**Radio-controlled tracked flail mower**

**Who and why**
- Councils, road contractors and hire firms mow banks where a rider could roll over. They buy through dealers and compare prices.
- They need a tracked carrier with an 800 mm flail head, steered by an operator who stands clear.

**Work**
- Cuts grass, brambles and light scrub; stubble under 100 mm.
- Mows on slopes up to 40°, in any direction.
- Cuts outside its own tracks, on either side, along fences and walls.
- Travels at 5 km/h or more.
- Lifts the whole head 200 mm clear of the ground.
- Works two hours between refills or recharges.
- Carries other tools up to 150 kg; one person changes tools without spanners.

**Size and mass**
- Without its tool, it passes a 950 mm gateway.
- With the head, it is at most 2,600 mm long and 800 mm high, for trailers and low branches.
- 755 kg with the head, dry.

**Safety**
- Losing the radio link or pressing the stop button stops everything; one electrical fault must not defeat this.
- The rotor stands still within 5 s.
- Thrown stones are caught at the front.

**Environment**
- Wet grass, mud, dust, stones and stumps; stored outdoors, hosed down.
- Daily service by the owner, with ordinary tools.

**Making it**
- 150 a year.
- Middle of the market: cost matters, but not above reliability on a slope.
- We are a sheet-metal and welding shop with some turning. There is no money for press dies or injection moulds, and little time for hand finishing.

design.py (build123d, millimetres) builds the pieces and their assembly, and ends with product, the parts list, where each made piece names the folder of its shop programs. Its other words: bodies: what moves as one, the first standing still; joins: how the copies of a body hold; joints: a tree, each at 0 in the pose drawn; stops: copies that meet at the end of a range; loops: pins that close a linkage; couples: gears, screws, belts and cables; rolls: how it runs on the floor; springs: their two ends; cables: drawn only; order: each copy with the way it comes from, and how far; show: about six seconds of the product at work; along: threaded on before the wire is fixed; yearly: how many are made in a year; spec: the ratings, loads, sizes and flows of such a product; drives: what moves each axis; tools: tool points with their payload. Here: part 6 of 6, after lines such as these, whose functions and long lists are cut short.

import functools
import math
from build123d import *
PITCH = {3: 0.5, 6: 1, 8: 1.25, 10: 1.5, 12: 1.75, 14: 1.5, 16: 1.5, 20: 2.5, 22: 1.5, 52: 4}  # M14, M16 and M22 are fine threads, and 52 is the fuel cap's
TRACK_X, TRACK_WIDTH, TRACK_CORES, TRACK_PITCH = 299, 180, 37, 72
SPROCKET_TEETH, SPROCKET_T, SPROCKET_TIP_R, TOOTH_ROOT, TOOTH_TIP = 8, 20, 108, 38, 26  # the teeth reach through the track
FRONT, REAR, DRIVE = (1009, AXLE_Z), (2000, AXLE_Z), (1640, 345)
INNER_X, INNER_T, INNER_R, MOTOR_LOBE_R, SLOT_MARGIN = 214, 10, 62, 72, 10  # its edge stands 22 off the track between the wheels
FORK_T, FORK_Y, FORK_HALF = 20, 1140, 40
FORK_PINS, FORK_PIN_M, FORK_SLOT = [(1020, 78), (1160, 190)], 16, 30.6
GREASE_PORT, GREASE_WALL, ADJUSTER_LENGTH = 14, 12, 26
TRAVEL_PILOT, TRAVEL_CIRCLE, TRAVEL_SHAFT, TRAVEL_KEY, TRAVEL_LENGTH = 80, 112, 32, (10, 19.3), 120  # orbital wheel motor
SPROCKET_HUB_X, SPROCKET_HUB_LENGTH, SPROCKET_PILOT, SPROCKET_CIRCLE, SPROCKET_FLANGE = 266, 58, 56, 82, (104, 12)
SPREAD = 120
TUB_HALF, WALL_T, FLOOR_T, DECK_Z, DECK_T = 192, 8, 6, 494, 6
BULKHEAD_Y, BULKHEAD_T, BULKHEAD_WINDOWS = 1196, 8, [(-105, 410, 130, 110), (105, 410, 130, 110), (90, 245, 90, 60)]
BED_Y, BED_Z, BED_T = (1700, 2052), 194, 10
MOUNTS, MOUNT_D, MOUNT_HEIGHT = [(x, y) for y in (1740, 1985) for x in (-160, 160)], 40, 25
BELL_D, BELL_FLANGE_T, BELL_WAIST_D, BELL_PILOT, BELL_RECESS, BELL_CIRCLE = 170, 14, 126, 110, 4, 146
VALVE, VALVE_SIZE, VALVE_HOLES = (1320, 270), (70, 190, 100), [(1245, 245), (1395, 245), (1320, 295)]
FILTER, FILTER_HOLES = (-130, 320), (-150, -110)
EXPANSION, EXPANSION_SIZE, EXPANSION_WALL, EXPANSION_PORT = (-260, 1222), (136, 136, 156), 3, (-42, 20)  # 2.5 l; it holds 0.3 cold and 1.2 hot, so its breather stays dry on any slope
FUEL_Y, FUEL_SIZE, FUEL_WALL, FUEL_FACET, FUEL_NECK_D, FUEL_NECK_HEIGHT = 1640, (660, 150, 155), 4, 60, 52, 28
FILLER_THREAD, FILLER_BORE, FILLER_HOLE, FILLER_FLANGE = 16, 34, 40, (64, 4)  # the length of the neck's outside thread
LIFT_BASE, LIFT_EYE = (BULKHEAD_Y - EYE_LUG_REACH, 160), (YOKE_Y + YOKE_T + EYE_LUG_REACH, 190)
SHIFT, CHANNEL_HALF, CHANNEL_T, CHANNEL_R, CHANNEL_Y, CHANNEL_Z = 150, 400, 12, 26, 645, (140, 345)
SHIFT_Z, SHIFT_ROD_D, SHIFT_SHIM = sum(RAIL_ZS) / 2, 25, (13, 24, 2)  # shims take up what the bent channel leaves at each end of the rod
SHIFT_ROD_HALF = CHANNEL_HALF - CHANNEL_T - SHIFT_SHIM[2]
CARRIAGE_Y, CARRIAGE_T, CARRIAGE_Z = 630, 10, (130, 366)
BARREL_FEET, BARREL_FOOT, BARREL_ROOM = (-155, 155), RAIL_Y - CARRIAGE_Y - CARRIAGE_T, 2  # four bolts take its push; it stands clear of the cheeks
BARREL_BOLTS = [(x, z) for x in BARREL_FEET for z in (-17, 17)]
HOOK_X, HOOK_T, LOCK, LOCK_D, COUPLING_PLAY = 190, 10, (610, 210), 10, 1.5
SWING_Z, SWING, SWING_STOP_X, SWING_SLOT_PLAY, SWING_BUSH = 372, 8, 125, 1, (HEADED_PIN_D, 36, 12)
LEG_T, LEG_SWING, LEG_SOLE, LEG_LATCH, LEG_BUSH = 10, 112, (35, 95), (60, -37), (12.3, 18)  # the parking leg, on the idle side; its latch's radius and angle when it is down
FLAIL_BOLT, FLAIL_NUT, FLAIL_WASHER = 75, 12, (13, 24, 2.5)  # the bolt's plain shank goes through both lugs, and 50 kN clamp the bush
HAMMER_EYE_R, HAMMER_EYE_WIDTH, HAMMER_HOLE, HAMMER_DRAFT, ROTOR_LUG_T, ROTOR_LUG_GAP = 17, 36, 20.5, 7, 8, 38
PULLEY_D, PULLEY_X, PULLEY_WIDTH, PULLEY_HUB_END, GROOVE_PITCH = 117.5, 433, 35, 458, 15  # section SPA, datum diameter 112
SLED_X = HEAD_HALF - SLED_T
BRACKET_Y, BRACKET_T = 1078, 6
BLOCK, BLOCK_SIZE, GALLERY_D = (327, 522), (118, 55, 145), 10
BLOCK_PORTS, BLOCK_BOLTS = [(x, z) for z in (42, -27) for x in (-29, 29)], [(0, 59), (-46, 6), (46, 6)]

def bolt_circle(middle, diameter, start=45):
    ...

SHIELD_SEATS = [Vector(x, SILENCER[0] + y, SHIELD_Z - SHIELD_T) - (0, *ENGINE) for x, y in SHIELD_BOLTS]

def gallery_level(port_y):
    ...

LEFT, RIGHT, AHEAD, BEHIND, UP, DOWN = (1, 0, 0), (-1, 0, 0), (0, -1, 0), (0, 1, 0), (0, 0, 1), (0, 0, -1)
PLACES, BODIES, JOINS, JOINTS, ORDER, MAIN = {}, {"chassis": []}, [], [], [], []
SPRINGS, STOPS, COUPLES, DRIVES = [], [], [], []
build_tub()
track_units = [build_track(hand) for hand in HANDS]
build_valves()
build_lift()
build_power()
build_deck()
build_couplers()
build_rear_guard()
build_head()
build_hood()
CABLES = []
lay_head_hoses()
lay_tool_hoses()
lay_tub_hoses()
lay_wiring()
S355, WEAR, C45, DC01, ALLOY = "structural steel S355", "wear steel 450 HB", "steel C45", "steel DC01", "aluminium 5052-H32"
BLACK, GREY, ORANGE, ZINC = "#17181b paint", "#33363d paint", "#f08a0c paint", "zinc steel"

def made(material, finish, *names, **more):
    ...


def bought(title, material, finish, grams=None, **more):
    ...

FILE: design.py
def thread(male, size, start, end):
    return {"male": male, "d": size, "pitch": PITCH[size], "from": list(start), "to": list(end)}


def tapped_at(size, mouths, depth):
    return [thread(False, size, mouth, Vector(mouth) + depth) for mouth in mouths]


def pair(title, material, finish, **parts):
    return {name.replace("_", " "): bought(title, material, finish, grams, **({"threads": threads} if threads else {})) for name, (grams, threads) in parts.items()}


STANDARD = {"Bolt": "ISO4017", "Screw": "ISO7380", "Countersunk": "ISO10642", "Nut": "ISO7040"}
PORT_STUD = [thread(True, 22, (0, 0, 0), (0, 0, -12))]
TRAVEL_END, MOTOR_END = SPROCKET_HUB_X - INNER_X + SPROCKET_HUB_LENGTH - 1, PULLEY_HUB_END - SLED_X - 1
FLOWS = [{"of": "oil", "bar": 160, "bore": 8, "in": [BLOCK[0] + x, BRACKET_Y - gallery_level(z), BLOCK[1] - BLOCK_SIZE[2] / 2 + 5], "out": [BLOCK[0] + x, BRACKET_Y - BLOCK_SIZE[1] + 14, BLOCK[1] + z]}
         for x, z in BLOCK_PORTS]  # through the coupler block; the rest of the oil's way lies in hoses and bought units

product = {
    "name": "Radio-controlled tracked flail mower",
    "yearly": 150,
    "pieces": {
        **made(S355, BLACK, "Tub floor", "Left wall", "Right wall", "Guide tube", "Bulkhead", "Anchor lug", "Eye lug", "Engine bed", "Deck", "Skirt", "Coupler bracket", "Hood tab", "Stop plate",
               "Left inner plate", "Right inner plate", "Track beam", "Wheel stub", "Grease saddle", "Grease cylinder", "Cover post", "Sprocket cover", "Fork bridge", "Fork sleeve", "Axle stub", "Rear doubler",
               "Lift yoke", "Lift arm", "Pivot tube", "Carriage plate", "Carriage cheek", "Lock lug",
               "Rotor tube", "Drive stub", "Idle stub", "Rotor lug", "Roll tube", "Roll cone", "Roll hanger", "Shoe plate", "Shoe runner", "Skid lug", "Hood bow",
               "Flap", "Motor sled", "Jack lug", "Parking leg", "Pump foot"),
        **made(S355, BLACK, "Fork arm", threads=tapped_at(FORK_PIN_M, [(-FORK_T / 2, y - FRONT[0], z - FRONT[1]) for y, z in FORK_PINS], (FORK_T, 0, 0))),
        **made(S355, GREY, "Head skin", "Drive side plate", "Idle side plate", "Tower rim", "Head rib", "Swing plate", "Swing ledge", "Flap stop", "Front web", "Rear web", "Arch bracket", "Coupling hook"),
        **made(S355, "steel", "Slide tube"),  # ground, masked in coating, and greased
        **made(S355, ZINC, "Shift channel", "Channel flange", "Rail washer", "Hub cap", "End washer", "Pulley washer", "Spring seat", "Wheel sleeve", "Rotor housing", "Rotor pulley", "Motor pulley", "Flap spacer", "Leg bush"),
        **made(WEAR, BLACK, "Counter blade", "Wear blade", "Outer plate", "Track skid"),
        **made("ductile iron", BLACK, "Idler", "Upper wheel"),
        **made(C45, BLACK, "Track roller", "Sprocket"),
        **made(C45, "blackened steel", "Roller axle"),
        **made(C45, ZINC, "Tension rod", "Sprocket hub", "Pivot pin", "Clevis pin", "Swing pin", "Roll stub", "Flap rod"),
        **made(C45, ZINC, "Fork pin", threads=[thread(True, FORK_PIN_M, (0, 0, -3), (0, 0, 0.5 - FORK_T))]),
        **made(DC01, ZINC, "Locating ring"),
        **made("alloy steel 42CrMo4", "blackened steel", "Hammer bush", "Thrust collar"),
        **made("alloy steel 42CrMo4", "chrome", "Shift rail"),  # quenched and tempered bar; 280 MPa when one shoe hits at the tracks' full grip
        **made("alloy steel 42CrMo4", BLACK, "Hammer"),
        **made("spring steel", BLACK, "Recoil spring"),
        **made("mild steel S235", BLACK, "Oil tank base", "Oil tank shell", "Oil tank end", "Gauge end", "Tank baffle", "Outlet tube", "Tank boss", "Fuel strap", "Battery strap", "Valve hatch", "Air duct"),
        **made("mild steel S235", ORANGE, "Belt guard", "Guard tab", "Guard grille", "Rear hoop", "Rear cowl", "Cowl lid", "Cowl floor"),
        **made(S355, ORANGE, "Hoop sleeve"),
        **made(ALLOY, BLACK, "Side grille", "Vent grille", "Cooler grille", "Engine grille"),
        **made(ALLOY, "aluminium", "Box base", "Box cover", "Firewall", "Fuel shield"),
        **made("stainless steel 304", "stainless steel", "Heat shield"),
        **made("aluminium 6061-T6", "aluminium", "Bell housing", "Coupler block"),
        **made("ASA", "#74d33c plastic", "Hood", inside="black plastic"),
        **made("ASA", "#2b2b2e plastic", "Lamp panel"),
        **made("HDPE", "black plastic", "Fuel tank"),
        **made("FR4", "green plastic", "Driver board"),
        **made(S355, GREY, "Cross tube"),  # cold-formed hollow section
        **{name: {"bought": f"{STANDARD[name.split()[0]]} {name.split()[1]}", "finish": ZINC} for name in PLACES if name.split()[0] in STANDARD},
        "Screw M3x6": {"bought": "ISO7045 M3x6"},
        "Tapping screw 3x9": {"bought": "TAPPING 2.9x9.5"},
        "Standoff": {"bought": "STANDOFF M3x10"},
        "Sled washer": {"bought": "ISO7089 M10", "finish": ZINC},
        "Jam nut": {"bought": "ISO4035 M10", "finish": ZINC},
        "Flail bolt M12x75": bought("flail bolt M12 x 75, class 10.9, plain shank 54", "steel", ZINC, threads=[thread(True, 12, (0, 0, -ROTOR_LUG_GAP - 2 * ROTOR_LUG_T), (0, 0, -FLAIL_BOLT))]),
        "Flail nut": bought("all-metal lock nut ISO 7042 M12, class 10", "steel", ZINC, threads=tapped_at(12, [(0, 0, 0)], (0, 0, FLAIL_NUT))),
        "Flail washer": {"bought": "ISO7089 M12", "finish": ZINC},  # 300 HV
        "Gland": {"bought": "GLAND M16"},
        "Gland nut": bought("gland lock nut M16 x 1.5", "PA6", "grey plastic", threads=[thread(False, 16, (0, 0, 0), (0, 0, 5))]),
        "Plunger seal": bought("O-ring 26 x 3, polyurethane 92 Shore A", "rubber PU", "black rubber"),
        "Oil plug": {"bought": "ISO4026 M6x6"},
        "Roller seal": bought("multi-lip mud seal 30 x 42 x 10", "rubber NBR", "black rubber"),
        "Adjuster valve": bought("track adjuster valve M14 x 1.5, 400 bar, with check valve and captive bleed screw", "steel", ZINC,
                                 threads=[thread(True, GREASE_PORT, (0, 0, 0), (0, 0, 1 - GREASE_WALL)), *tapped_at(6, [(0, 0, ADJUSTER_LENGTH)], (0, 0, -7))]),
        **{name: bought(f"edge trim for {plate} mm plate, cut to length", "rubber EPDM", "black rubber")
           for name, plate in (("Deck trim", DECK_T), ("Wall trim", WALL_T), ("Motor trim", WALL_T), ("Upper trim", BULKHEAD_T), ("Lower trim", BULKHEAD_T))},
        "Guard plug": bought("blanking grommet 32 for 3 mm sheet", "rubber EPDM", "black rubber"),
        "Fuel grommet": bought("fuel hose grommet 8 x 12", "rubber FKM", "black rubber"),
        "Wall grommet": bought("grommet 10 x 16 for 3 mm sheet", "rubber NBR", "black rubber"),
        "Cooler seal": bought("self-adhesive EPDM foam strip 14 x 8, cut to length", "foam", "black rubber"),
        "Intake boot": bought("rubber air duct boot 180 to 200, 40 long", "rubber EPDM", "black rubber"),
        "Vent valve": bought("rollover vent valve for petrol tanks with 0.1 bar relief, 8 mm stem", "acetal (POM)", "white plastic"),
        "Fuel pick-up": bought("fuel pick-up for a 26 mm hole: bung, dip tube and strainer with float foot valve", "rubber FKM", "black rubber"),
        "Wide washer M8": bought("large washer ISO 7093 8.4 x 24 x 2", "steel", ZINC),
        "Wide washer M6": bought("large washer ISO 7093 6.4 x 18 x 1.6", "steel", "blackened steel"),
        "Spring pin": bought("spring pin ISO 8752 5 x 50", "spring steel", "blackened steel"),
        "Rotor key": bought("parallel key DIN 6885 A 8 x 7 x 28", "steel C45", "steel"),
        "Rail shim": bought("shim rings DIN 988 40 x 50, packed to about 1 mm", "steel", "steel"),
        "Shim pack": bought("shim rings DIN 988 13 x 24, packed to about 2 mm", "steel", "steel"),
        "Lock pin": bought("indexing plunger M16 x 1.5 with rest position, hardened pin 10 x 12", "steel", ZINC, threads=[thread(True, 16, (0, 0, 0), (0, 0, -HOOK_T))]),
        **pair("indexing plunger M16 x 1.5, hardened pin 10 x 6", "steel", ZINC, Leg_latch=(45, [thread(True, 16, (0, 0, 0), (0, 0, -LEG_T))]), Leg_latch_pin=(40, None)),
        "Grease nipple": bought("grease nipple DIN 71412 M6", "steel", ZINC, threads=[thread(True, 6, (0, 0, 0), (0, 0, -5))]),
        "Guide bush": bought("graphite-plugged bronze bush 50 x 55 x 40", "phosphor bronze", "bronze"),

        "Roller bush": bought("flanged bronze bush 20 x 25 x 25", "phosphor bronze", "bronze"),
        "Pivot bush": bought("flanged graphite-plugged bronze bush 25 x 32 x 30", "phosphor bronze", "bronze"),
        "Rail bush": bought("graphite-plugged bronze bush 40 x 46 x 20", "phosphor bronze", "bronze"),
        "Swing bush": bought("graphite-plugged bronze bush 30 x 36 x 12", "phosphor bronze", "bronze"),
        "Rotor seal": bought("lip seal 40 x 52 x 7", "rubber NBR", "black rubber"),
        "Track": bought("rubber track 180 x 72 x 37 with steel cores", "rubber NR", "black rubber", 24000),
        "Belt": bought("banded V-belt 2 x XPA 950", "rubber CR", "black rubber", 240),
        **pair("double-row angular contact ball bearing 3206-2RS", "steel", "steel", Wheel_bearing_inner=(130, None), Wheel_bearing_outer=(160, None)),
        **pair("sealed spherical roller bearing BS2-2206-2RS C3", "steel", "steel", Rotor_bearing_inner=(160, None), Rotor_bearing_outer=(180, None)),
        **pair("sealed spherical roller bearing BS2-2205-2RS C3", "steel", "steel", Roll_bearing_inner=(120, None), Roll_bearing_outer=(140, None)),
        **pair("orbital hydraulic wheel motor 200 cm3, 200 bar, with spring-applied disc brake", "cast iron", BLACK,
               Travel_motor=(12000, tapped_at(12, [(*p, 0) for p in bolt_circle((0, 0), TRAVEL_CIRCLE)], (0, 0, -16))),
               Travel_shaft=(1500, tapped_at(12, [(0, 0, TRAVEL_END)], (0, 0, -24)))),
        **pair("hydraulic gear motor group 2, 10 cm3, 250 bar, with outrigger bearing, case drain and brake block: 90 bar braking valve in the outlet, "
               "piloted open by the inlet, and make-up check from behind that valve to the inlet", "aluminium", "aluminium",
               Rotor_motor=(5200, None),
               Motor_shaft=(450, tapped_at(8, [(0, 0, MOTOR_END)], (0, 0, -20)))),
        **pair("hydraulic cylinder 40/22 x 120, 200 bar, with pilot check valve", "steel", BLACK,
               Spread_barrel=(2000, tapped_at(12, [(0, 0, 0)], (0, 0, 22))), Spread_rod=(1250, tapped_at(12, [(0, 0, TUB_HALF + INNER_X)], (0, 0, -22)))),
        **pair("hydraulic cylinder 40/22 x 70, 200 bar", "steel", BLACK, Lift_barrel=(2600, None), Lift_rod=(1100, None)),
        **pair("through-rod hydraulic cylinder 40/25 x 300, 200 bar, on feet, with pilot check valve", "steel", BLACK,
               Shift_barrel=(3400, tapped_at(10, [(z, BARREL_FOOT, x) for x, z in BARREL_BOLTS], (0, -17, 0))),
               Shift_rod=(3200, [*tapped_at(12, [(0, 0, SHIFT_ROD_HALF)], (0, 0, -22)), *tapped_at(12, [(0, 0, -SHIFT_ROD_HALF)], (0, 0, 22))])),
        **pair("V-twin petrol engine 19 kW at 3600 rpm, 55 Nm, with silencer, starter, 12 V 20 A alternator and slope oiling", "aluminium", "dark grey paint",
               Engine=(48700, [*tapped_at(8, [(x, 0, z) for x, z in bolt_circle((0, 0), BELL_CIRCLE)], (0, 18, 0)), *tapped_at(6, SHIELD_SEATS, (0, 0, -12))]), Crankshaft=(1300, None)),
        **pair("tandem variable piston pump 2 x 10 cm3 with charge pump and 12 V servos, and double gear pump 8.5 + 2 cm3", "cast iron", BLACK, Pump_stack=(19700, None), Pump_shaft=(450, None)),
        "Jaw coupling": bought("elastic jaw coupling size 28, 95 Nm", "aluminium", "aluminium", 600),
        "Engine mount": bought("rubber mount 40 x 25 M10", "rubber NR", "black rubber", 70,
                               threads=[thread(True, 10, (0, 0, 0), (0, 0, -BED_T)), *tapped_at(10, [(0, 0, MOUNT_HEIGHT)], (0, 0, -11))]),
        "Valve bank": bought("six-section solenoid valve bank 12 V: tool (relief 200 bar, return always open to the tank), lift with load-holding valve, float, shift with a hand diverter to the spare couplers, "
                             "spread, brake release; the cylinders' relief 160 bar, their flow regulators 1.8, 3.4 and 4.5 l/min", "aluminium", "aluminium", 6500,
                             threads=tapped_at(8, [(0, y - VALVE[0], z - VALVE[1]) for y, z in VALVE_HOLES], (-16, 0, 0))),
        "Return filter": bought("spin-on return filter 10 um, 40 l/min", "steel", "white paint", 1100, threads=tapped_at(8, [(x - FILTER[0], 0, 0) for x in FILTER_HOLES], (0, 18, 0))),
        "Oil cooler": bought("oil cooler 4 kW with thermostat and fan 12 V 80 W", "aluminium", BLACK, 5500),
        "Hose adaptor": bought("straight hose adaptor M22 x 1.5 with captive seal, ISO 9974", "steel", ZINC, threads=PORT_STUD),
        "Breather cap": bought("pressurised breather filler cap M22 x 1.5, 0.3 bar", "PA6", "black plastic", threads=PORT_STUD),
        "Tank banjo": bought("low banjo fitting M22 x 1.5 with captive seals, for 6 mm hose", "steel", ZINC, threads=PORT_STUD),
        "Expansion tank": bought("translucent oil expansion tank 2.5 l, 0.5 bar, neck M22 x 1.5", "PA6", "white plastic", threads=tapped_at(22, [(0, 0, EXPANSION_SIZE[2] + 11)], (0, 0, -14))),
        "Drain plug": bought("magnetic drain plug M22 x 1.5 with captive seal", "steel", ZINC, threads=PORT_STUD),
        "Sight glass": bought("oil level sight glass M22 x 1.5 with captive seal", "aluminium", "aluminium", threads=PORT_STUD),
        "Filler neck": bought("spin-weld filler neck 52 x 4", "HDPE", "black plastic", threads=[thread(True, FUEL_NECK_D, (0, 0, FUEL_NECK_HEIGHT), (0, 0, FUEL_NECK_HEIGHT - FILLER_THREAD))]),
        "Fuel cap": bought("unvented fuel cap 52 x 4 with gasket", "PA6", "red plastic", threads=[thread(False, FUEL_NECK_D, (0, 0, 0), (0, 0, 2 - FILLER_THREAD))]),
        "Hose coupler": bought("flat-face quick coupler pair ISO 16028 with banjo", "steel", ZINC, 480, threads=PORT_STUD),
        "Capped coupler": bought("flat-face quick coupler ISO 16028 with cap", "steel", ZINC, 220, threads=PORT_STUD),
        "Multi-coupler": bought("three-line multi-coupler with cam lever", "aluminium", ZINC, 4200, threads=tapped_at(10, [(*p, 0) for p in BLOCK_BOLTS], (0, 0, 22))),
        "Battery": bought("AGM battery 12 V 30 Ah, size U1", "PP", "black plastic", 9500),
        "Isolator": bought("battery isolator switch 12 V 250 A", "PA6", "black plastic", 300),
        "Post fuse": bought("battery pole clamp with 200 A fuse and cover", "PA6", "red plastic", 120),
        "Fuse box": bought("sealed blade fuse box, 15 A and 10 A", "PA6", "black plastic", 70),
        "Receiver": bought("radio receiver 2.4 GHz 12 V 3 W with RS-485 output and two stop relays", "PA6", "yellow plastic", 450),
        "Stop button": bought("latching emergency stop button 22 mm with two opening contacts, 12 V 6 A", "PA6", "red plastic", 60, threads=[thread(True, 22, (0, 0, 0), (0, 0, -15))]),
        "Button nut": bought("ring nut M22 x 1.5", "PA6", "black plastic", threads=[thread(False, 22, (0, 0, 0), (0, 0, 6))]),
        "Lamp": bought("LED lamp 12 V 3 W, 36 mm", "PC", "white plastic", 45),
        "Lamp bezel": bought("lamp grommet 36 x 42", "rubber EPDM", "black rubber"),
        "Hood knob": bought("wing knob M8 x 12", "PA6", "grey plastic", 30, threads=[thread(True, 8, (0, 0, 0), (0, 0, -12))]),
    },
    "bodies": BODIES,
    "joins": JOINS,  # MAG fillet welds; the grilles are bonded with polyurethane
    "joints": JOINTS,
    "stops": STOPS,
    "loops": [{"between": ["lift ram", "lift"], "at": [0, *LIFT_EYE], "axis": list(LEFT)}],
    "couples": COUPLES,
    "rolls": {"along": list(AHEAD), "wheels": [["ground roller", "Roll tube-1"]]},
    "springs": SPRINGS,
    "drives": DRIVES,
    "tools": [{"on": "Carriage plate-1", "at": [0, CARRIAGE_Y, SHIFT_Z], "payload_kg": 150}],
    # Supply: one 12 V rail from the 30 Ah battery and the engine's 20 A alternator, through a 200 A fuse on the post and the isolator. The frame carries no current.
    # - Starter, 150 A: 25 mm2 from battery to isolator to starter, and back by the earth strap. Cooler fan, 7 A: own thermostat, 10 A in the fuse box, 1.5 mm2 out and back to the battery's minus.
    # - Driver board, 9 A at most: 15 A in the fuse box, 2.5 mm2 out and back (J1), with a suppressor against surges and wrong polarity. Three fuses stand at its inlet:
    #   7.5 A before the stop relays' 8 A contacts (F1), 1 A for stop chain, receiver and logic (F2), 2 A for throttle and lamps (F3). Each coil's feed has 2.5 A of its own (F4 to F18).
    #   It makes 5 V, 50 mA, for its processor and the senders. The receiver talks to it over RS-485 (J7). No two plugs are alike.
    # - Stop chain, two channels: a contact of the stop button (J2) and one of the receiver (J7) hold K1 from plus, and a second pair holds K2 from minus, so that
    #   crossed cores blow F2. The two force-guided relays in series feed every valve, servo and the ignition, 7 A. When one drops, the pumps go to neutral, the
    #   valves shut, the braking valve stops the rotor, the travel brakes close on their springs and the engine stops. Each relay holds itself, and so stays off;
    #   the processor pulls them in only at the transmitter's start button, and only when both opening contacts read back shut.
    # - Travel motors: two proportional solenoids on each pump, 1.2 A, Q1 to Q4 with a shunt a pump (J3). Their brakes: release valve, 1.5 A, Q5 (J4).
    # - Rotor motor Q6, lift Q7 and Q8, float Q9, shift Q10 and Q11, spread Q12 and Q13: valve coils of 1.5 A, held at half (J4). The transistors bear 12 A.
    # - Engine: ignition Q14, starter relay Q15, throttle Q16, and the lamps, 0.5 A, Q17 (J5); oil pressure, oil temperature and speed senders (J6).
    # - The motors have no encoders: the operator steers by sight.
    "cables": CABLES,
    "order": ORDER + MAIN,
    "show": [
        {"move": {"engine": 720, "left spread": SPREAD, "right spread": SPREAD, "lift": 20}, "seconds": 1.5},
        {"move": {"shift": SHIFT, "swing": SWING}, "seconds": 1},
        {"move": {"shift": -SHIFT, "swing": -SWING}, "seconds": 1.2},
        {"move": {"shift": 0, "swing": 0, "lift": 0, "rotor motor": 720}, "seconds": 1},
        {"move": {"engine": 3600, "rotor motor": 3600, "left drive": 360, "right drive": 360, "roll": SPROCKET_TEETH * TRACK_PITCH}, "seconds": 2.5, "steady": True},
    ],
    "spec": {"grams": 755000, "volts": 12, "flows": FLOWS},
}
